We want a cheap combination cable lock for people who leave a bike outside a café, a library or a school and don't want to carry a key. It only has to stop someone walking off with the bike; it isn't meant to beat bolt cutters. Owners should be able to pick their own word as the code and change it later without tools, but nobody should be able to change it while the lock is shut. Plan on 300,000 a year.

It needs at least 1.1 m of cable to go round a frame and a post, and the cable mustn't scuff paint. Off the bike it should pull itself into a bundle no more than 150 mm across, and weigh under 300 g. The closed lock itself, cable aside, can be up to 95 mm long, 60 mm wide and 32 mm thick. I want at least 5,000 codes. Scrambled, it has to hold a 1,500 N pull without opening, even with only one letter wrong. A dial should need no more than 8 N from the thumb and should settle on each letter with a click, so it can be set in poor light. Reckon on two openings a day for five years, outdoors in sun and rain, and don't count on anyone oiling it.

We're an ordinary small-hardware maker: turning, milling, pressing, moulding, casting, plating, painting and bench assembly, in house or close by. Outside suppliers can do wire goods, rope, extrusions, sintered parts, rubber, fasteners and printing.

---

**What the pull and the five years mean**

The hard case is one wrong letter. Three dials then let go and the fourth carries all 1,500 N. The wear case is 2 × 365 × 5 = 3,650 openings. At up to ten clicks a dial each time, that is about 36,500 clicks, and the grease may be gone before the end.

**Four dials of ten letters**

Four dials with ten places give 10,000 codes. Three dials would need 18 places each to pass 5,000. On a 28.5 mm dial that leaves π × 28.5 / 18 = 5 mm per letter, against 9 mm with ten. Five dials would fit the length, but add another set of four pieces for codes that nobody asked for.

**Turning one cable end sideways**

Each half needs a cable socket, and the lock half also needs a pocket for a spring. With everything in line, the part behind the dials would take 14 mm of pocket, 1 mm of floor, 12.5 mm of socket and about 15 mm of bend relief. The lock would be about 106 mm long, over the limit. So the head is an elbow: the socket lies beside the pocket, the head is 18.5 mm long and the whole lock is 82 mm.

The price is bending. The line between the two cable mouths leans atan(23/64) = 20°, so a 1,500 N pull puts 513 N sideways on the tube and the bolt.

**Keeping the pull out of the dials**

The simplest lock cuts the gates straight into the dials. One tooth bears on about 6.3 mm² at the worst letter, so 1,500 N makes 238 MPa, far beyond any cheap plastic. Zinc dials would add about 30 g and use up the mass margin, and the code would still be fixed.

I split each dial in two. A plastic dial carries the letters, and a zinc gate ring inside it holds the bolt. Five bosses on the ring sit in every second one of the dial's ten notches.

The rings turn on a slotted tube, 12.5 mm outside with a 7.3 mm bore. The bolt's 7.1 mm rod has four teeth, 4.6 mm wide and 3.6 mm long. At the code they run through 6.4 mm gates, which pass them up to about 6° off. Shut, each tooth stands 0.3 mm beyond its ring, inside a push disk that lugs on the tube keep from turning. One step of a dial puts ring behind about three quarters of the tooth, with 1.75 mm of overlap.

The pull runs through gate rings, push disks, cam ring and reset ring to a steel retaining ring. The tube's tip is riveted over that ring, which needs no thread or extra fastener.

**Changing the word with two hands**

Holding the rings back against a spring while setting four dials takes more hands than people have. Instead a ribbed reset ring turns a quarter turn. Its two noses climb ramps on the cam ring, push the whole stack 2.1 mm toward the head and rest in shallow notches. The bosses have then left the dials' notches, and the gate rings have slid over the tube's lugs, which hold the gates in line. The dials turn alone to the new word.

At a wrong code the lugs meet solid ring and block the stroke. When the lock is shut, the bolt's cup covers the reset ring and a rib on the rod keys it. Until the reset ring is turned back, the bolt cannot enter.

The return spring is 0.9 mm stainless wire with three active turns, 24 mm free and 14 mm fitted. At 0.38 N/mm it gives 3.8 N: enough to bring a greased stack back, and soft enough to let the dials click.

**A click that centres**

Each push disk carries a bent 0.8 mm stainless wire with two noses. They press into ten shallow flutes inside the dial and are squeezed about 0.7 mm each per step. The flutes meet in ridges with no flat between them, so a nose always stands on a slope and pushes the dial toward a letter, though friction can hold it near a ridge.

The dials' ASA is filled with PTFE for the day the grease is gone. By estimate it brings a dry nose's friction from 0.35 down to 0.2, and the thumb force from 5.2 N to 4.1 N.

**Cable and its ends**

The cable is bought: 3.5 mm galvanised 7x7 rope in an 8 mm vinyl jacket, about 1.2 m long and heat-set as a coil. Turns of about 90 mm outside take it up in under five rounds.

The fittings grip steel, since the jacket would creep. A mild steel ferrule is swaged on each bare end, and the casting's socket is crimped into its two grooves. The ledges bear on about 13 mm², so 1,500 N makes about 113 MPa.

**Making 300,000 a year**

Body and bolt have sockets, lugs and teeth that would cost too much to machine, so they are zinc die castings with slides. The body is parted through both axes, and only its bore is drilled. Gate rings, push disks, cam ring and reset ring are die-cast with all features along the axis, then tumbled and passivated.

Their thickness matters. Nine thicknesses lie between the first ring's holding face and the retaining ring. At ±0.04 mm each, random errors add to about 0.12 mm, inside the 0.3 mm gap; if all nine ran thick, 0.36 mm would close it. Rings from one die tend to err the same way, so before release the dies must be corrected until the mean thickness is on size.

The retaining ring is blanked from 1.52 mm C45 strip. Dials are moulded in PTFE-filled ASA, which stands sunlight, and the bolt cover in PP, which can snap over its bead but must be a grade stabilised against sunlight. A soft TPE sleeve, of a grade that fuses to vinyl, is moulded over the elbow's socket and the jacket. The springs are stainless.

**Order of assembly**

The bolt cover is threaded on the cable, and the ferrules are swaged on and crimped into body and bolt. The sleeve is moulded and the cover pressed home. With the tube upright, the return spring goes in, then four sets of push disk, dial spring, gate ring and dial, all greased. Cam ring, reset ring and retaining ring follow. A mandrel in the bore and slot lines everything up while the tip is riveted. Last, the bolt goes in, each dial is tried one step off, and the code is changed once.

**Check against the brief**

- **Reach and paint:** met, about 1.2 m of cable in a soft jacket.
- **Bundle:** within 150 mm as drawn, about 120 mm each way with the lock lying beside the coil, and under 140 mm corner to corner. That the cable still pulls itself in so far after long use in the sun isn't shown; its heat-setting has to be settled with the supplier and tried.
- **Mass:** estimated at 0.27 kg, to be weighed.
- **Lock size:** met, 82 mm long, about 52 mm wide over the elbow's sleeve and 28.5 mm thick.
- **Codes:** met, 10,000. Which words they spell is open: the ten letters of each dial have still to be chosen.
- **Changing the word:** met while greased with every dial on a letter, without tools and only when open; missed once dry. A dial left between letters can keep the stack from returning and set an unintended word, and a weak spring in a dry lock can do the same; either way the owner can be shut out. Before release, the return spring must be made strong enough for a dry stack; how strong has to be worked out and tried, since its push also brakes the dials. For a dial left on a ridge, the instructions have the owner turn all dials away, set the new word again and see that the bolt goes in, before the cable is put round a bike.
- **1,500 N pull:** to be tested, with little margin. The weakest case is the fourth gate ring alone, one step off. I estimate that it takes a permanent set from about 1,000 N and nears breaking at about 1,800 N. Bending takes the tube to an estimated 175 MPa and the root of the bolt's rod to as much as 200, against a yield of about 220. The rope's grip in its ferrule also needs a pull test.
- **Thumb force:** to be tested; about 2.4 N greased and 4.1 N dry by estimate.
- **Settling on each letter:** to be tested greased, missed once dry. By estimate a greased dial centres from up to about 12° off, but one left nearer the ridge, 18° off, may stay there. A dry dial still clicks, but the thumb has to centre it: the slopes turn it with at most about 18 N·mm, against some 40 N·mm of friction, half of it between the zinc rings. Before release, the flutes must be steeper, so that a dry dial centres from as far off as a greased one does now; right on the ridge, friction will always hold it. The slope has to be worked out against the 8 N, the braking by the stronger return spring and the wire's life, as deeper flutes squeeze the dial springs further. Neither the stronger spring nor the steeper flutes are in the model yet: it still has the 3.8 N return spring and the shallower flutes.
- **Five years outdoors:** to be tested. The dial springs should last about 100,000 clicks greased, with less margin dry. Paint and ink hold less well on PTFE-filled plastic, so the letters need a rub test. There are no seals, and rain can reach the galvanised rope through the bolt cover's 8.6 mm hole, which must be sealed against the jacket before release.
- **Cheap:** not costed. Nor is capacity for 300,000 a year shown: cavities and cycle times have to be worked out, for 1.2 million dials among the rest.

Two more points need watching. Crimping strains the zinc close to its limit, so samples must be checked for cracks. The bolt cover is only snapped on, and would pull off at an estimated 300 N.

design.py (build123d, millimetres) builds the pieces and their assembly, and ends with product, the parts list, where each made piece names the folder of its shop programs. Its other words: bodies: what moves as one, the first standing still; joins: how the copies of a body hold; joints: a tree, each at 0 in the pose drawn; flexible: thin and springy; stops: copies that meet at the end of a range; followers: pushed along until they touch; springs: their two ends; cables: drawn only; order: each copy with the way it comes from, and how far; show: about six seconds of the product at work; stands: false if it is held, hung or bolted down; set: formed after fitting; comes_out: pulls right out; bends: pressed aside as the other moves; yearly: how many are made in a year; spec: the ratings, loads, sizes and flows of such a product; tolerances: datums, sizes and fits that matter, by piece.

FILE: design.py
"""Coiled combination cable lock with four dials and a code that the owner can change.

Each piece is built along its own Z. For body, bolt, dials and rings this is the lock's axis, with the
gates toward +Y and the reading line toward -X. Places along the axis count from the face of the head.
"""
from math import atan2, cos, radians, sin, tan

from build123d import *


# Cable and its ends
CABLE_D = 8
ROPE_D, SWAGED_ROPE_D = 3.5, 2.7  # the swage closes the voids between the wires
FERRULE_D, FERRULE_L, BELL_R = 7, 12.5, 2  # as swaged
CRIMPS, CRIMP, CRIMP_W = (8.9, 11.2), 0.3, 1.5  # grooves in the ferrule: places, depth, width
SOCKET_D, CRIMPED_D, CRIMP_FROM = 10.8, 10.5, 7.5
SOCKET_DRAFT, SOCKET_PLAY = 1.1, 0.05
EXIT_D = 8.6
BEAD, BEAD_W = 0.5, 2  # bead in each cover

# Dials
DIALS, LETTERS, PITCH = 4, 10, 7
STEP, STACK_L = 360 / LETTERS, DIALS * PITCH
DIAL_D, DIAL_RIM_D, DIAL_W = 28.5, 25, 6.9
CREST_W, FLANK_W = 3.4, 5.8
SCOOP_R, SCOOP_AT = 12, 13.3
DIAL_BORE, CHAMBER_L = 19.1, 5.4
FLUTE_AT, RIDGE_AT, FLUTE_R = 11.5, 10.4, 1  # corners of the V flutes and of the ridges between them
NOTCH_W, NOTCH_AT = 2.4, 10.35
DIMPLE_D, DIMPLE_DEEP, DIMPLE_AT = 1.8, 0.4, 11  # sinks the mould's gate below the running face
END_PLAY = (PITCH - DIAL_W) / 2

# Tube, with a wide and a narrow row of lugs
TUBE_D, BORE_D, BORE_END = 12.5, 7.3, -0.5
CORE_D, CORE_END_D, CORE_END = 7.9, 4.8, -13  # cored hole: its mouth and its inner end stay as cast, the rest is drilled
SLOT_W, SLOT_R = 4.9, 0.8
LUG_AT, WIDE_LUG, NARROW_LUG, LUG_LEAD_IN = 7.15, 3.2, 1.8, 0.6
ROOT_TO, ROOT_DRAFT = 3, 1
PLAY, GATE_PLAY, LEAD_IN = 0.15, 0.3, 0.3

# Push disks and gate rings
DISK_L, GATE_L = 4.2, 2.8
HUB_D, FLANGE_D, FLANGE_T = 18.8, 20.4, 0.8
GATE_W, PASSAGE_W, GATE_AT = 6.4, 5.8, 8.5  # a gate passes the teeth while it is 6 degrees off
BOSSES, BOSS_W, BOSS_L, BOSS_AT, BOSS_LEAD_IN = 5, 2.1, 1.9, 10.15, 0.7
GROOVE_T, GROOVE_TOP, ISLAND_D = 0.9, 4.5, 16.2  # seat of the dial spring
SHELF_T = 0.7  # under the spring's arms; it clears the head and the dials at the top of the reset stroke
BACK_W, BOW_W, BOW = 9, 7.6, 0.4  # the spring's back is held at its ends, and has room to bow between them
STACK_TOL, GAUGE_AT = 0.04, (5.5, 5.5)  # plus or minus on each ring's thickness, as errors add along the stack

# Springs
WIRE_D, WIRE_R, WIRE_BASE, WIRE_TAIL, ARM_ANGLE = 0.8, 3, 7.9, 3.5, 58
WIRE_SPREAD = 1  # degrees by which each arm stands wider when free
COIL_WIRE, COIL_D, COIL_TURNS, COIL_FREE = 0.9, 18, 3, 24  # long and soft, so that it returns the stack and still lets the dials click

# Reset
CAM_D, CAM_L = 18.3, 3.8  # closed over the teeth's passage, where it backs the last gate ring
CAM_PARTING = 1.1  # just under the deep notches; the bore is drafted both ways from here
NOSE_R, NOSE_H, NOSE_ANGLE, RESET_TURN = 1, 2.3, 145, 90
RAMP_L, DETENT_R, DETENT = 6, 1.5, 0.2
RESET_D, RESET_L, RESET_WALL, RESET_FLOOR, RELIEF_L = 20.3, 7, 0.9, 2.6, 1.4
RIBS, RIB_GROOVE = 24, 0.2

# Retaining ring, on a neck with three flats; the tube's tip is riveted over it
RETAINER_D, RETAINER_T = 17, 1.52  # 16 gauge
NECK_W, NECK_FLAT, NECK_PLAY = 11.3, 5.2, 0.08
RIVET_LIP, RIVET_L, RIVET_STOCK = 1, 1.8, 2.9
RIVET_D = TUBE_D + 2 * RIVET_LIP
RETAINER_AT = STACK_L + CAM_L + RESET_FLOOR
RETAINER_TO = RETAINER_AT + RETAINER_T
TUBE_L, CAST_TUBE_L = RETAINER_TO + RIVET_L, RETAINER_TO + RIVET_STOCK

# Head and elbow
HEAD_D, HEAD_L, HEAD_EDGE = 23, 18.5, 1
CHEEK_R, CHEEK_FROM = 8, 6
POCKET_D, POCKET_END_D, POCKET_L = 19.6, 18.9, 14
LEG_D, LEG_L, LEG_AT = 13.8, 14.5, -11
LEG_FLOOR, SEAT_D, SEAT_L = 10.7, 12, 3.2
SLEEVE_D, SLEEVE_END_D, SLEEVE_L = 14.5, 12.5, 24
SLEEVE_BAND, SLEEVE_WAIST, SLEEVE_BLEND = 5, 13, 75
POINTER_W, POINTER_H, POINTER_L = 6, 0.9, 4
SEAM_W, SEAM_H, SEAM_L = 1.2, 0.15, 15

# Bolt and its cover
CUP_D, CUP_FROM, CUP_TO = 22.5, STACK_L + 0.4, 36
CUP_BORE, CUP_STEP, CUP_END = 20.6, STACK_L + RESET_L + 0.2, TUBE_L + 0.4
SPIGOT_D, SPIGOT_TO, BEAD_AT, CUP_FLOOR = 20.3, 41.5, 37.8, 40.5
KEY_W, KEY_AT, KEY_FROM = 1.2, 8, 39.2  # two ribs in the cover, which steer the bolt
ROD_D, ROD_ROOT_D, ROD_FILLET = 7.1, 7.6, 0.5
TOOTH_W, TOOTH_AT, SPINE_AT = 4.6, 8.15, 6.05
COVER_L, COVER_END_D, COVER_BAND, COVER_BLEND, COVER_EDGE = 27.5, 13, 7, 15, 0.7
COVER_RIM_L, COVER_RIM_H = 1, 0.1
COVER_WALL = 1.3
GRIP = [(COVER_BAND - 1.5, 11.5), (15, 7.8), (COVER_L + 1, 6)]  # arc of the two scooped grips
GRIP_EDGE = 0.8

DRAFT, EDGE, CORNER = 1, 0.2, 0.3
AXIS_H = DIAL_D / 2
MIN_Z = (Align.CENTER, Align.CENTER, Align.MIN)
MIN_X, MIN_Y, MAX_Y = (Align.MIN, Align.CENTER), (Align.CENTER, Align.MIN), (Align.CENTER, Align.MAX)

# The resting cable from the bolt to the elbow, six places a turn
COIL = [(93, 41.5, 13), (75.5, 79, 12.5), (40.5, 89.5, 13.5), (12, 69, 10), (13, 34.5, 6), (42.5, 13.5, 5),
        (75.5, 26, 10), (78.5, 69, 18.5), (36, 89, 22), (9, 62, 19), (21.5, 26.5, 13), (56, 20, 14.5),
        (76.5, 40.5, 21), (70, 76.5, 28), (30, 90.5, 30), (3, 67.5, 24.5), (9, 31, 20), (41.5, 18, 21.5),
        (68, 42.5, 29), (50.5, 84.5, 39), (11, 87.5, 35), (-8, 58.5, 27), (7.5, 23, 25), (46, 15, 30.5),
        (74, 42.5, 38.5), (66.5, 82, 42), (33.5, 99.5, 35), (0.5, 83.5, 24.5)]


def turned(*points):
    """A solid of revolution about Z through points: (radius, z), or (radius, z, rounding)."""
    with BuildPart() as solid:
        with BuildSketch(Plane.XZ) as section:
            Polygon(*[point[:2] for point in points], align=None)
            for r, z, rounding in (point for point in points if len(point) == 3):
                fillet(section.vertices().sort_by_distance((r, z))[0], rounding)
        revolve(axis=Axis.Z)
    return solid.part


def radial(angle, z):
    """A plane that looks outward at this angle, with its x round the ring and its y along the axis."""
    a = radians(angle)
    return Plane((0, 0, z), x_dir=(-sin(a), cos(a), 0), z_dir=(cos(a), sin(a), 0))


def keyed(d, *keys):
    """A circle with round-topped keys: (angle, width, radius reached)."""
    with BuildSketch() as outline:
        for angle, width, reach in keys:
            with BuildSketch(mode=Mode.PRIVATE) as key:
                Rectangle(reach + 1, width, align=MIN_X)
                Circle(reach, mode=Mode.INTERSECT)
            add(key.sketch.rotate(Axis.Z, angle))
        Circle(d / 2)
    return outline.sketch


def dog(angle, width, reach, length, lead_in, end=-1):
    """A lug, tooth or boss that points outward at this angle, with a lead-in at its upper end (or at its lower: 0)."""
    with BuildPart() as block:
        Cylinder(reach, length, align=MIN_Z)
        chamfer(block.edges().sort_by(Axis.Z)[end], LEAD_IN)
        with BuildSketch(radial(angle, length / 2)) as plan:
            Rectangle(width, length)
            chamfer(plan.vertices().group_by(Axis.Y)[end], lead_in)
        extrude(amount=reach + 1, mode=Mode.INTERSECT)
    return block.part


def flared(outline, z, length, angle):
    """An outline at z, carried along the axis by length and widening by the draft angle."""
    with BuildPart() as root:
        extrude(Pos(Z=z) * outline, length, dir=(0, 0, 1))
        draft(root.faces().filter_by(Plane.XY, reverse=True), Plane((0, 0, z), z_dir=(0, 0, -length)), angle)
    return root.part


def lugs(grow=0, turn=0):
    return [(180 + turn, WIDE_LUG + 2 * grow, LUG_AT + grow), (turn, NARROW_LUG + 2 * grow, LUG_AT + grow)]


def ring_bore(gate_w):
    """The hole of a ring on the tube: two lug recesses and the gate."""
    return keyed(TUBE_D + 2 * PLAY, *lugs(PLAY), (90, gate_w, GATE_AT))


def neck(grow=0):
    """The section of the tube under the retaining ring, which its flats seat and key."""
    with BuildSketch() as outline:
        with Locations((0, -NECK_FLAT - grow)):
            Rectangle(NECK_W + 2 * grow, RETAINER_D, align=MIN_Y)
        Circle(TUBE_D / 2 + grow, mode=Mode.INTERSECT)
    return outline.sketch


def bead(r, z):
    """Points of a bead, or of its groove, on a seat of radius r: a long ramp, a land, and a face at 45 degrees."""
    end = z + BEAD_W / 2
    return [(r, end - BEAD_W), (r - BEAD, z), (r - BEAD, end - BEAD), (r, end)]


def ferrule_r(z):
    """The ferrule tapers like the cast socket."""
    return FERRULE_D / 2 + z * tan(radians(SOCKET_DRAFT))


def crimp_line():
    """Points of the grooved end of the ferrule, on which the socket is closed."""
    groove = (0, -CRIMP_W / 2), (CRIMP, CRIMP - CRIMP_W / 2), (CRIMP, CRIMP_W / 2 - CRIMP), (0, CRIMP_W / 2)
    return [*[(ferrule_r(at + z) - depth, at + z) for at in CRIMPS for depth, z in groove], (ferrule_r(FERRULE_L), FERRULE_L)]


def socket(closed):
    """The cable socket from its floor outward, and the room inside it."""
    r = SOCKET_D / 2
    if closed:
        wall = [(r, CRIMP_FROM), (CRIMPED_D / 2, CRIMPS[0]), (CRIMPED_D / 2, FERRULE_L)]
        room = [(ferrule_r(CRIMP_FROM) + SOCKET_PLAY, CRIMP_FROM), *crimp_line()]
    else:
        wall, room = [(r, FERRULE_L)], [(ferrule_r(FERRULE_L) + SOCKET_PLAY, FERRULE_L)]
    return (turned((0, 1), (r, 1), *wall, (0, FERRULE_L)),
            turned((0, 0), (ferrule_r(0) + SOCKET_PLAY, 0, CORNER), *room, (0, FERRULE_L)))


def sleeve_seat():
    """The grooved end of the elbow's leg, on which the sleeve is moulded."""
    r = SEAT_D / 2
    return turned((0, 0), (r, 0), *bead(r, SEAT_L / 2), (r, SEAT_L), (SOCKET_D / 2, SEAT_L + 0.4), (0, SEAT_L + 0.4))


def pointer(r, z, way):
    """The wedge that marks the reading line, highest beside the dials."""
    with BuildPart() as wedge:
        for at, half, high in ((z, POINTER_W / 2, POINTER_H), (z + way * POINTER_L, POINTER_W / 8, -0.2)):
            with BuildSketch(Plane.XY.offset(at)):
                Polygon((-r - high, 0), (0.6 - r, -half), (0.6 - r, half), align=None)
        loft(ruled=True)
    return wedge.part


LEG = Plane((0, 0, LEG_AT), x_dir=(0, 1, 0), z_dir=(1, 0, 0))
TOOTH_L = DISK_L - 2 * GATE_PLAY
TIP_LUG_L = CAM_L + RELIEF_L - GATE_PLAY - 0.2


def bore_core(tip=CAST_TUBE_L):
    return turned((0, CORE_END), (CORE_END_D / 2, CORE_END, 1), (CORE_D / 2, tip - ROD_FILLET), (CORE_D / 2 + ROD_FILLET, tip), (0, tip))


def body_casting(closed=False):
    """The elbow head with its cable socket, spring pocket and slotted tube; closed: the socket crimped and the tip riveted."""
    r = HEAD_D / 2
    with BuildPart() as half_head:  # its end is flat, and rounded off toward the reading line
        with BuildSketch(Plane.ZX):
            with Locations((-HEAD_L, -CHEEK_FROM - CHEEK_R)):
                plan = Rectangle(2 * HEAD_L, 2 * HEAD_D, align=Align.MIN)
            fillet(plan.vertices(), CHEEK_R)
        extrude(amount=HEAD_D, taper=DRAFT)
        Cylinder(r, 2 * HEAD_L, align=(Align.CENTER, Align.CENTER, Align.MAX), mode=Mode.INTERSECT)
        fillet([e for e in half_head.edges() if e.bounding_box().max.Z < -HEAD_L / 2 and e.center().Y > 0.1
                and abs(Vector(e.center().X, e.center().Y).length - r) < 0.1], HEAD_EDGE)
    wall, room = socket(closed)
    tip = TUBE_L if closed else CAST_TUBE_L
    with BuildPart() as body:
        add(half_head.part)
        mirror(about=Plane.XZ)
        add(pointer(r, 0, -1))
        with BuildSketch():  # seam that runs on from the pointer
            Polygon((-r - SEAM_H, 0), (SEAM_H - r, -SEAM_W / 2), (SEAM_H - r, SEAM_W / 2), align=None)
        extrude(amount=SEAM_L, dir=(0, 0, -1))
        # leg, seat of the sleeve, cable socket
        add(LEG * turned((0, 0), (LEG_D / 2, 0), (LEG_D / 2, LEG_L), (0, LEG_L)))
        add(LEG.offset(LEG_L) * sleeve_seat())
        add(LEG.offset(LEG_FLOOR) * wall)
        add(LEG.offset(LEG_FLOOR) * room, mode=Mode.SUBTRACT)
        # spring pocket, with a gusset round the tube
        add(turned((TUBE_D / 2 - 1, 0), (TUBE_D / 2, 2 - POCKET_L), (LUG_AT - 0.1, -POCKET_L, CORNER),
                   (POCKET_END_D / 2, -POCKET_L, CORNER), (POCKET_D / 2, 0)), mode=Mode.SUBTRACT)
        # tube: a drafted root, a pair of lugs before each gate ring, and a pair for the cam ring and the reset ring
        add(flared(keyed(TUBE_D, *lugs()), ROOT_TO, -ROOT_TO - POCKET_L, ROOT_DRAFT))
        with Locations((0, 0, ROOT_TO)):
            Cylinder(TUBE_D / 2, RETAINER_AT - ROOT_TO, align=MIN_Z)
            add([dog(*lug, DISK_L - GATE_PLAY - ROOT_TO, LUG_LEAD_IN) for lug in lugs()])
        with Locations([(0, 0, k * PITCH + GATE_PLAY) for k in range(1, DIALS)]):
            add([dog(*lug, TOOTH_L, LUG_LEAD_IN) for lug in lugs()])
        with Locations((0, 0, STACK_L + GATE_PLAY)):
            add([dog(*lug, TIP_LUG_L, EDGE) for lug in lugs()])
        with BuildSketch(Plane.XY.offset(RETAINER_AT)):
            add(neck())
        extrude(amount=tip - RETAINER_AT)
        if closed:
            with BuildSketch(Plane.XY.offset(RETAINER_TO)):
                add(neck(RIVET_LIP))
            extrude(amount=RIVET_L)
            chamfer(body.faces().sort_by(Axis.Z)[-1].edges(), RIVET_LIP / 2)
        add(bore_core(tip), mode=Mode.SUBTRACT)
        with BuildSketch(Plane.ZX) as slot:
            Rectangle(tip + 1, SLOT_W, align=MIN_X)
            fillet(slot.vertices().group_by(Axis.X)[0], SLOT_R)
        extrude(amount=RIVET_D / 2 + 0.5, taper=-DRAFT / 2, mode=Mode.SUBTRACT)
    return body.part


def make_body(closed=True):
    """The casting, with its bore drilled."""
    point = BORE_D / 2 / tan(radians(59))
    with BuildPart() as body:
        add(body_casting(closed))
        add(turned((0, BORE_END - point), (BORE_D / 2, BORE_END), (BORE_D / 2, TUBE_L), (0, TUBE_L)), mode=Mode.SUBTRACT)
    return body.part


def cover_keys(grow=0):
    """The two ribs under the grips of the bolt cover, or their slots in the bolt."""
    with BuildPart() as keys:
        with BuildSketch(Plane.XY.offset(KEY_FROM - grow)):
            with PolarLocations(KEY_AT - grow, 2, start_angle=90):
                Rectangle(CUP_D / 2 - KEY_AT, KEY_W + 2 * grow, align=MIN_X)
        extrude(amount=2 * COVER_BAND, taper=-DRAFT * 0.6)
    return keys.part


def make_bolt(closed=True):
    """The bright cup hides the reset ring; a shoulder in it stops on the retaining ring."""
    wall, room = socket(closed)
    with BuildPart() as bolt:
        # cup, with a grooved and slotted spigot for the cover
        add(turned((0, CUP_FROM), (CUP_D / 2, CUP_FROM, EDGE), (CUP_D / 2, CUP_TO, EDGE), (SPIGOT_D / 2, CUP_TO),
                   *bead(SPIGOT_D / 2, BEAD_AT), (SPIGOT_D / 2, SPIGOT_TO - 1), (SPIGOT_D / 2 - 0.5, SPIGOT_TO),
                   (SOCKET_D / 2, SPIGOT_TO + 1, 1), (SOCKET_D / 2, SPIGOT_TO + 3), (0, SPIGOT_TO + 3)))
        add(cover_keys(0.1), mode=Mode.SUBTRACT)
        add(pointer(CUP_D / 2, CUP_FROM, 1))
        add(turned((0, CUP_FROM), (CUP_BORE / 2 + 0.1, CUP_FROM), (CUP_BORE / 2 - 0.1, CUP_STEP, CORNER),
                   (RETAINER_D / 2 + 0.6, CUP_STEP), (RETAINER_D / 2 + 0.3, RETAINER_TO), (RIVET_D / 2 + 0.4, RETAINER_TO),
                   (RIVET_D / 2 + 0.3, CUP_END, CORNER), (0, CUP_END)), mode=Mode.SUBTRACT)
        with Locations((0, 0, CUP_FLOOR)):
            add(wall)
            add(room, mode=Mode.SUBTRACT)
        # rod: a tapered root, a rib that keys the reset ring, a low spine, and a tooth beyond each gate ring
        add(turned((0, CUP_FROM), (ROD_D / 2, CUP_FROM), (ROD_ROOT_D / 2, CUP_END, ROD_FILLET), (SOCKET_D / 2, CUP_END), (0, CUP_FLOOR)))
        add(flared(keyed(ROD_D - 1, (90, TOOTH_W, TOOTH_AT)), CUP_FROM, CUP_END - CUP_FROM, DRAFT * 0.6))
        with BuildSketch(Plane.XY.offset(GATE_PLAY)):
            add(keyed(ROD_D, (90, TOOTH_W, SPINE_AT)))
        extrude(amount=CUP_FROM - GATE_PLAY)
        chamfer(bolt.faces().sort_by(Axis.Z)[0].edges(), LEAD_IN)
        with Locations([(0, 0, k * PITCH + GATE_PLAY) for k in range(DIALS)]):  # square at the back, where the whole face bears
            add(dog(90, TOOTH_W, TOOTH_AT, TOOTH_L, LEAD_IN, end=0))
    return bolt.part


def flutes():
    """Ten shallow Vs that meet in ridges, so that the dial spring always stands on a slope."""
    with BuildSketch() as star:
        Polygon(*[Vector(RIDGE_AT if k % 2 else FLUTE_AT, 0).rotate(Axis.Z, k * STEP / 2) for k in range(2 * LETTERS)], align=None)
        fillet(star.vertices(), FLUTE_R)
    return star.sketch


def make_dial():
    """Ten letter faces outside; inside, ten flutes for the click and ten notches that turn the gate ring."""
    mid, rim, crest = DIAL_W / 2, DIAL_RIM_D / 2, DIAL_D / 2
    with BuildPart() as dial:
        add(turned((DIAL_BORE / 2, 0), (rim, 0, EDGE), (rim, mid - FLANK_W / 2), (crest, mid - CREST_W / 2),
                   (crest, mid + CREST_W / 2), (rim, mid + FLANK_W / 2), (rim, DIAL_W, EDGE), (DIAL_BORE / 2, DIAL_W)))
        with BuildSketch(Plane.XY.offset(mid)):  # letter faces
            with PolarLocations(SCOOP_AT + SCOOP_R, LETTERS):
                Circle(SCOOP_R)
        extrude(amount=mid, both=True, taper=-DRAFT, mode=Mode.SUBTRACT)
        with BuildSketch(Plane.XY.offset(CHAMBER_L)):  # fluted chamber, with a lead-in for the dial spring
            add(flutes())
        extrude(amount=-CHAMBER_L, taper=-DRAFT * 0.6, mode=Mode.SUBTRACT)
        mouth = dial.faces().sort_by(Axis.Z)[0]
        chamfer(mouth.inner_wires()[0].edges(), LEAD_IN, 2 * LEAD_IN, reference=mouth)
        with BuildSketch():  # notches for the gate ring's bosses
            with PolarLocations(0, LETTERS, start_angle=90):
                Rectangle(NOTCH_AT, NOTCH_W, align=MIN_X)
        extrude(amount=DIAL_W, mode=Mode.SUBTRACT)
        with Locations((DIMPLE_AT, 0, DIAL_W)):
            Hole(DIMPLE_D / 2, DIMPLE_DEEP)
    return dial.part


def make_gate_ring():
    """Holds a tooth of the bolt unless its gate stands over the tube's slot."""
    with BuildPart() as ring:
        Cylinder(FLANGE_D / 2, FLANGE_T, align=MIN_Z)
        Cylinder(HUB_D / 2, GATE_L, align=MIN_Z)
        with PolarLocations(0, BOSSES):
            add(dog(90 + STEP, BOSS_W, BOSS_AT, FLANGE_T + BOSS_L, BOSS_LEAD_IN))
        extrude(ring_bore(GATE_W), GATE_L, mode=Mode.SUBTRACT)
    return ring.part


def make_push_disk():
    """Spaces the gate rings and carries the dial spring; the lugs keep it from turning."""
    seat = DISK_L - GROOVE_T
    with BuildPart() as disk:
        Cylinder(HUB_D / 2, DISK_L, align=MIN_Z)
        with Locations((0, 0, seat - SHELF_T)):
            Cylinder(FLANGE_D / 2, SHELF_T + GROOVE_T, align=MIN_Z)
        with BuildSketch(Plane.XY.offset(seat)):  # room for the spring's arms, and a groove for its back
            with Locations((0, GROOVE_TOP)):
                Rectangle(DIAL_D, GROOVE_TOP + WIRE_BASE, align=MAX_Y)
            Circle(ISLAND_D / 2, mode=Mode.SUBTRACT)
            Rectangle(BACK_W, WIRE_BASE, align=MAX_Y, mode=Mode.SUBTRACT)
            with Locations((0, GROOVE_T / 2 - WIRE_BASE)):
                Rectangle(DIAL_D, GROOVE_T, align=MAX_Y)
                Rectangle(BOW_W, GROOVE_T + BOW, align=MAX_Y)
        extrude(amount=GROOVE_T, mode=Mode.SUBTRACT)
        extrude(ring_bore(PASSAGE_W), DISK_L, mode=Mode.SUBTRACT)
    return disk.part

def dial_spring_corners():
    """Tail, nose and foot of one arm, then the other arm's. Each nose bears on both flanks of its flute."""
    a, half = radians(ARM_ANGLE), radians(STEP / 2)
    flank = atan2(RIDGE_AT * sin(half), FLUTE_AT - RIDGE_AT * cos(half))
    nose = FLUTE_AT - (WIRE_R + WIRE_D / 2) / sin(flank) + WIRE_R / sin(a)
    arm = [(nose - WIRE_TAIL * cos(a), WIRE_TAIL * sin(a)), (nose, 0), (nose - WIRE_BASE / tan(a), -WIRE_BASE)]
    return arm + [(-x, y) for x, y in reversed(arm)]


def make_dial_spring():
    with BuildPart() as spring:
        with BuildLine() as path:
            FilletPolyline(*dial_spring_corners(), radius=WIRE_R)
        with BuildSketch(Plane(path.wire() @ 0, z_dir=path.wire() % 0)):
            Circle(WIRE_D / 2)
        sweep(path=path.wire())
    return spring.part


def make_return_spring():
    with BuildPart() as spring:
        Cylinder(COIL_D / 2, POCKET_L, align=MIN_Z)
        Cylinder(COIL_D / 2 - COIL_WIRE, POCKET_L, align=MIN_Z, mode=Mode.SUBTRACT)
    return spring.part

def make_cam_ring():
    """Pushes the gate rings out of the dials' notches and over the lugs, so that the code can be changed."""
    deep, back = NOSE_H + 0.1, -NOSE_R - PLAY
    with BuildPart() as cam:
        Cylinder(CAM_D / 2, CAM_L, align=MIN_Z)
        chamfer(cam.edges().sort_by(Axis.Z)[-1], EDGE / 2)
        for angle in (NOSE_ANGLE, NOSE_ANGLE + 180):
            with BuildSketch(radial(angle, CAM_L)):  # deep notch and ramp
                Polygon((back - 0.1, 0), (back, -deep), (0, -deep), (RAMP_L, 0), align=None)
            with BuildSketch(radial(angle + RESET_TURN, CAM_L + DETENT_R - DETENT)):  # shallow notch
                Circle(DETENT_R)
            extrude(amount=CAM_D, mode=Mode.SUBTRACT)
        Cylinder(LUG_AT, CAM_L, align=MIN_Z)  # a collar inside the ramps stays on the lugs through the whole stroke
        for face in (0, CAM_L):
            add(flared(ring_bore(PASSAGE_W), CAM_PARTING, face - CAM_PARTING, DRAFT), mode=Mode.SUBTRACT)
    return cam.part


def make_reset_ring():
    """A ribbed ring whose two noses climb the cam ring's ramps and rest in its shallow notches."""
    r = RESET_D / 2
    with BuildPart() as ring:
        with BuildSketch():
            Circle(r)
            with PolarLocations(r + 1 - RIB_GROOVE, RIBS, start_angle=180 / RIBS):
                Circle(1, mode=Mode.SUBTRACT)
        extrude(amount=RESET_L, taper=DRAFT)
        add(turned((0, 0), (r - RESET_WALL + 0.1, 0), (r - RESET_WALL, CAM_L, EDGE), (0, CAM_L)), mode=Mode.SUBTRACT)
        for angle in (NOSE_ANGLE, NOSE_ANGLE + 180):
            with BuildSketch(radial(angle, CAM_L).offset(LUG_AT + 2 * PLAY)):
                SlotOverall(2 * NOSE_H, 2 * NOSE_R, rotation=90)
                split(bisect_by=Plane.XZ)
            extrude(amount=r - RESET_WALL - LUG_AT - PLAY)
        with BuildSketch():  # the lugs swing through two reliefs, whose ends stop the turn
            add(keyed(TUBE_D, *[(angle, width, LUG_AT + PLAY) for turn in (0, -RESET_TURN) for angle, width, _ in lugs(0.02, turn)]))
            with PolarLocations(0, 2, start_angle=90):
                Circle(LUG_AT + PLAY, arc_size=RESET_TURN, align=None)
        extrude(amount=CAM_L + RELIEF_L, mode=Mode.SUBTRACT)
        extrude(keyed(TUBE_D + 2 * PLAY, (90, PASSAGE_W, GATE_AT)), RESET_L, mode=Mode.SUBTRACT)
        with Locations((0, 0, CAM_L + RESET_FLOOR)):  # recess for the retaining ring
            Cylinder(RETAINER_D / 2 + 2 * PLAY, RETAINER_T, align=MIN_Z, mode=Mode.SUBTRACT)
    return ring.part


def make_retaining_ring():
    """A steel washer, open where the teeth pass. The neck's shoulders set its height and its flats the angle."""
    with BuildPart() as ring:
        with BuildSketch() as outline:
            Circle(RETAINER_D / 2)
            add(neck(NECK_PLAY), mode=Mode.SUBTRACT)
            Rectangle(PASSAGE_W, RETAINER_D, align=MIN_Y, mode=Mode.SUBTRACT)
            fillet(outline.vertices().filter_by_position(Axis.Y, NECK_FLAT, RETAINER_D), CORNER)
        extrude(amount=RETAINER_T)
    return ring.part


def make_ferrule():
    """Swaged solid on the bare end of the rope, which leaves it over a bell mouth."""
    r = SWAGED_ROPE_D / 2
    return turned((r, 0), (FERRULE_D / 2, 0, 2 * CORNER), *crimp_line(), (r, FERRULE_L, BELL_R))


def grips(inset):
    """The two scoops of the bolt cover, sunk by inset."""
    with BuildPart() as scoops:
        with BuildSketch(Plane.ZY):
            with BuildLine():
                arc = ThreePointArc(*[(z, y - inset) for z, y in GRIP])
                Polyline(arc @ 1, (GRIP[-1][0], CUP_D), (GRIP[0][0], CUP_D), arc @ 0)
            make_face()
            mirror(about=Plane.XZ)
        extrude(amount=CUP_D, both=True)
    return scoops.part


def bolt_cover_room():
    r, seat = SPIGOT_D / 2, SPIGOT_TO - CUP_TO
    with BuildPart() as room:
        add(turned((0, 0), (r + 0.06, 0), *bead(r + 0.04, BEAD_AT - CUP_TO), (r, seat), (r - 0.4, COVER_BAND),
                   (COVER_END_D / 2 - COVER_WALL, COVER_L - 2), (EXIT_D / 2 + 0.05, COVER_L - COVER_WALL), (EXIT_D / 2, COVER_L), (0, COVER_L)))
        with BuildSketch():  # the bead is broken before each rib
            add(keyed(CABLE_D, (90, 2 * KEY_W, r + 0.04), (270, 2 * KEY_W, r + 0.04)))
        extrude(amount=BEAD_AT + BEAD_W / 2 - CUP_TO)
        add(grips(COVER_WALL), mode=Mode.SUBTRACT)
        add(Pos(Z=-CUP_TO) * cover_keys(), mode=Mode.SUBTRACT)
    return room.part


def make_bolt_cover():
    """The bolt's handle: a stiff shell, pressed over the spigot until its bead snaps in."""
    r = CUP_D / 2
    with BuildPart() as cover:
        add(turned((0, 0), (r, 0), (r, COVER_RIM_L), (r - COVER_RIM_H, COVER_RIM_L), (r - 0.2, COVER_BAND, COVER_BLEND),
                   (COVER_END_D / 2, COVER_L), (0, COVER_L)))
        add(grips(0), mode=Mode.SUBTRACT)
        fillet([edge for edge in cover.edges(Select.NEW) if edge.center().Z < COVER_L - 1], GRIP_EDGE)
        fillet(cover.faces().sort_by(Axis.Z)[-1].edges(), COVER_EDGE)
        add(bolt_cover_room(), mode=Mode.SUBTRACT)
    return cover.part


def make_elbow_sleeve():
    """A soft bend relief, moulded on the crimped socket and fused to the cable's jacket."""
    with BuildPart() as sleeve:
        add(turned((CABLE_D / 2, 0), (SLEEVE_D / 2, 0), (SLEEVE_D / 2 - 0.1, SLEEVE_BAND), (SLEEVE_END_D / 2 + 0.2, SLEEVE_WAIST, SLEEVE_BLEND),
                   (SLEEVE_END_D / 2, SLEEVE_L, COVER_EDGE), (CABLE_D / 2, SLEEVE_L)))
        add(sleeve_seat(), mode=Mode.SUBTRACT)
        wall, _ = socket(closed=True)
        with Locations((0, 0, LEG_FLOOR - LEG_L)):
            add(wall, mode=Mode.SUBTRACT)
    return sleeve.part


LOCK = Plane((0, 0, AXIS_H), x_dir=(0, 1, 0), z_dir=(1, 0, 0)).location
ELBOW = LOCK * LEG.location
STATIONS = [LOCK * Pos(Z=k * PITCH) for k in range(DIALS)]

if __name__ == "__main__":
    disk, dial_spring, gate_ring, dial = make_push_disk(), make_dial_spring(), make_gate_ring(), make_dial()
    ferrule = make_ferrule()
    assembly = Compound(children=[
        LOCK * make_body(),  # Body-1
        LOCK * Pos(Z=-POCKET_L) * make_return_spring(),  # Return spring-1
        *[at * disk for at in STATIONS],  # Push disk
        *[at * Pos(Z=DISK_L - GROOVE_T + WIRE_D / 2) * dial_spring for at in STATIONS],  # Dial spring
        *[at * Pos(Z=DISK_L) * gate_ring for at in STATIONS],  # Gate ring
        *[at * Pos(Z=END_PLAY) * dial for at in STATIONS],  # Dial
        LOCK * Pos(Z=STACK_L) * make_cam_ring(),  # Cam ring-1
        LOCK * Pos(Z=STACK_L) * make_reset_ring(),  # Reset ring-1
        LOCK * Pos(Z=RETAINER_AT) * make_retaining_ring(),  # Retaining ring-1
        ELBOW * Pos(Z=LEG_FLOOR) * ferrule,  # Ferrule-1
        ELBOW * Pos(Z=LEG_L) * make_elbow_sleeve(),  # Elbow sleeve-1
        LOCK * make_bolt(),  # Bolt-1
        LOCK * Pos(Z=CUP_FLOOR) * ferrule,  # Ferrule-2
        LOCK * Pos(Z=CUP_TO) * make_bolt_cover(),  # Bolt cover-1
    ])

ALONG, FRONT, REAR = [1, 0, 0], [0, -1, 0], [0, 1, 0]
SETS = range(1, DIALS + 1)
BOLT_TRAVEL = 42
PULL, PULL_LEAN = 1500, 20  # newtons, and degrees from the lock's axis
BEARING = [DISK_L, 0, AXIS_H + (TUBE_D / 2 + PLAY + TOOTH_AT) / 2]  # where the first tooth meets its ring
BOLT_RUN, FREE_RUN = 6, 2


def on_axis(x):
    return x, 0, AXIS_H


def cable_run(start):
    """Places and directions along the cable, from start beyond each socket's floor."""
    path = Spline(on_axis(CUP_TO + COVER_L), *COIL, (LEG_AT, LEG_L + SLEEVE_L, AXIS_H), tangents=(ALONG, FRONT), tangent_scalars=(1, 1))
    places = 2 * len(COIL)
    spans = (("bolt", range(BOLT_RUN)), ("lock", range(BOLT_RUN + FREE_RUN, places + 1)))
    return [["bolt", on_axis(CUP_FLOOR + start), ALONG],
            *[[body, list(path @ (k / places)), list(path % (k / places))] for body, span in spans for k in span],
            ["lock", [LEG_AT, LEG_FLOOR + start, AXIS_H], FRONT]]


def hinge(name, **more):
    return {"name": name, "type": "hinge", "on": "lock", "moves": name, "at": on_axis(0), "axis": ALONG, **more}


def reset_slide(name, on="lock"):
    return {"name": name, "type": "slide", "on": on, "moves": name, "at": on_axis(0), "axis": ALONG, "range": [-NOSE_H, 0]}


product = {
    "name": "Coiled combination cable lock",
    "yearly": 300000,
    "pieces": {
        "Body": {"folder": "body", "material": "zinc", "finish": "black paint", "set": True},
        "Bolt": {"folder": "bolt", "material": "zinc", "finish": "zinc", "set": True},
        "Dial": {"folder": "dial", "material": "ASA with PTFE", "finish": "black plastic"},
        "Gate ring": {"folder": "gate_ring", "material": "zinc", "finish": "zinc"},
        "Push disk": {"folder": "push_disk", "material": "zinc", "finish": "zinc"},
        "Dial spring": {"folder": "dial_spring", "material": "stainless spring steel 301", "finish": "stainless steel", "flexible": True},
        "Return spring": {"folder": "return_spring", "material": "stainless steel 304", "finish": "stainless steel"},
        "Cam ring": {"folder": "cam_ring", "material": "zinc", "finish": "zinc"},
        "Reset ring": {"folder": "reset_ring", "material": "zinc", "finish": "zinc"},
        "Retaining ring": {"folder": "retaining_ring", "material": "steel C45", "finish": "zinc steel"},
        "Ferrule": {"folder": "ferrule", "material": "mild steel S235", "finish": "zinc steel", "set": True},
        "Bolt cover": {"folder": "bolt_cover", "material": "PP", "finish": "black plastic"},
        "Elbow sleeve": {"folder": "elbow_sleeve", "material": "TPE", "finish": "black plastic"},
    },
    "bodies": {
        "lock": ["Body-1"],
        "bolt": ["Bolt-1", "Ferrule-2", "Bolt cover-1"],
        "reset": ["Reset ring-1"],
        # separate pieces, which the return spring presses together so that they slide as one
        "stack": ["Cam ring-1", *[f"{name}-{k}" for k in SETS for name in ("Push disk", "Dial spring")]],
        **{f"dial {k}": [f"Dial-{k}"] for k in SETS},
        **{f"gate {k}": [f"Gate ring-{k}"] for k in SETS},
    },
    "joins": [
        ["Body-1", "Retaining ring-1", "stake"],
        # each ferrule is also swaged on the rope, which is no piece and so has no join
        ["Body-1", "Ferrule-1", "crimp"], ["Bolt-1", "Ferrule-2", "crimp"],
        ["Elbow sleeve-1", "Body-1", "overmould"], ["Bolt cover-1", "Bolt-1", "snap"],
    ],
    "joints": [
        # bolt and reset have these ranges only with every dial on the code, as drawn; otherwise the gate rings stop both
        {"name": "bolt", "type": "slide", "on": "lock", "moves": "bolt", "at": on_axis(0), "axis": ALONG,
         "range": [0, BOLT_TRAVEL], "comes_out": True},
        *[hinge(f"dial {k}", holds_by=[f"Dial spring-{k}", f"Dial-{k}"]) for k in SETS],
        hinge("reset", range=[0, RESET_TURN], after={"bolt": BOLT_TRAVEL}, holds_by=["Cam ring-1", "Reset ring-1"]),
        reset_slide("stack"),
        # a gate ring turns with its dial, except while the code is changed: then the lugs hold it and the dial turns alone
        *[reset_slide(f"gate {k}", on=f"dial {k}") for k in SETS],
    ],
    "stops": [
        {"joint": "bolt", "at": 0, "between": ["Bolt-1", "Retaining ring-1"]},
        *[{"joint": "reset", "at": at, "between": ["Reset ring-1", "Body-1"]} for at in (0, RESET_TURN)],
    ],
    "followers": [
        {"joint": "stack", "between": ["Cam ring-1", "Reset ring-1"], "toward": 1},
        *[{"joint": f"gate {k}", "between": [f"Gate ring-{k}", f"Push disk-{k + 1}" if k < DIALS else "Cam ring-1"], "toward": 1} for k in SETS],
    ],
    "bends": [[f"Dial spring-{k}", f"Dial-{k}"] for k in SETS],
    "springs": [{"copy": "Return spring-1", "from": ["lock", on_axis(-POCKET_L)], "to": ["stack", on_axis(0)]}],
    # one bought cable, 7x7 galvanised rope in a vinyl jacket, heat-set as a coil; jacket and rope are listed apart
    "cables": [
        {"d": CABLE_D, "finish": "#1c1715 plastic", "through": cable_run(FERRULE_L)},
        {"d": ROPE_D, "finish": "zinc steel", "through": cable_run(0)},
    ],
    # first the bolt cover is threaded on the cable and the ferrules swaged on its stripped ends; the cable has no step
    "order": [
        {"put": ["Body-1"]},
        {"put": ["Ferrule-1"], "from": REAR, "travel": 20},
        {"put": ["Elbow sleeve-1"], "from": REAR, "travel": 20},
        {"group": "bolt end", "steps": [
            {"put": ["Bolt-1"]},
            {"put": ["Ferrule-2"], "from": ALONG, "travel": 20},
            {"put": ["Bolt cover-1"], "from": ALONG, "travel": 25}]},
        # the tube, the spring's pocket, the faces of all rings and the dials' flutes are greased as they go on;
        # the riveting mandrel, in bore and slot, lines up the rings until they are pressed down on the spring
        {"put": ["Return spring-1"], "from": ALONG, "travel": 55},
        *[step for k in SETS for step in (
            {"put": [f"{name}-{k}"], "from": ALONG, "travel": 45} for name in ("Push disk", "Dial spring", "Gate ring", "Dial"))],
        *[{"put": [name], "from": ALONG, "travel": 15} for name in ("Cam ring-1", "Reset ring-1", "Retaining ring-1")],
        {"put": ["@bolt end"], "from": ALONG, "travel": BOLT_TRAVEL},
    ],
    "show": [
        {"move": {"dial 1": 3 * STEP, "dial 2": -2 * STEP, "dial 3": 5 * STEP, "dial 4": -4 * STEP}, "seconds": 1},
        {"move": {"dial 1": 0, "dial 2": 0}, "seconds": 0.7},
        {"move": {"dial 3": 0, "dial 4": 0}, "seconds": 0.7},
        {"move": {"bolt": BOLT_TRAVEL}, "seconds": 1.2},
        {"move": {"reset": RESET_TURN}, "seconds": 0.7},
        {"move": {"reset": 0}, "seconds": 0.7},
        {"move": {"bolt": 0}, "seconds": 1.2},
    ],
    "tolerances": {name: {"datums": [[*GAUGE_AT, low]], "features": [{"at": [*GAUGE_AT, high], "place": STACK_TOL}]} for name, low, high in (
        ("Push disk", 0, DISK_L), ("Gate ring", 0, GATE_L), ("Cam ring", 0, CAM_L), ("Reset ring", CAM_L, CAM_L + RESET_FLOOR))},
    "stands": False,  # it hangs on what it locks
    "spec": {
        "work": [{"drive": "reset", "by": "finger", "out": "stack", "travel": NOSE_H - DETENT}],
        # the elbow makes the pull on the shut lock lean; the rings that are off the code share it, here the first takes all
        "loads": [{"on": "Gate ring-1", "newtons": PULL, "way": ALONG, "at": BEARING},
                  {"on": "Bolt-1", "newtons": PULL, "way": [-1, 0, 0], "at": [DISK_L - GATE_PLAY, *BEARING[1:]]},
                  {"on": "Bolt-1", "newtons": round(PULL * sin(radians(PULL_LEAN))), "way": FRONT, "at": on_axis(CUP_FLOOR + FERRULE_L)},
                  {"on": "Ferrule-1", "newtons": PULL, "way": [-cos(radians(PULL_LEAN)), sin(radians(PULL_LEAN)), 0],
                   "at": [LEG_AT, LEG_FLOOR + FERRULE_L, AXIS_H]}],
    },
}
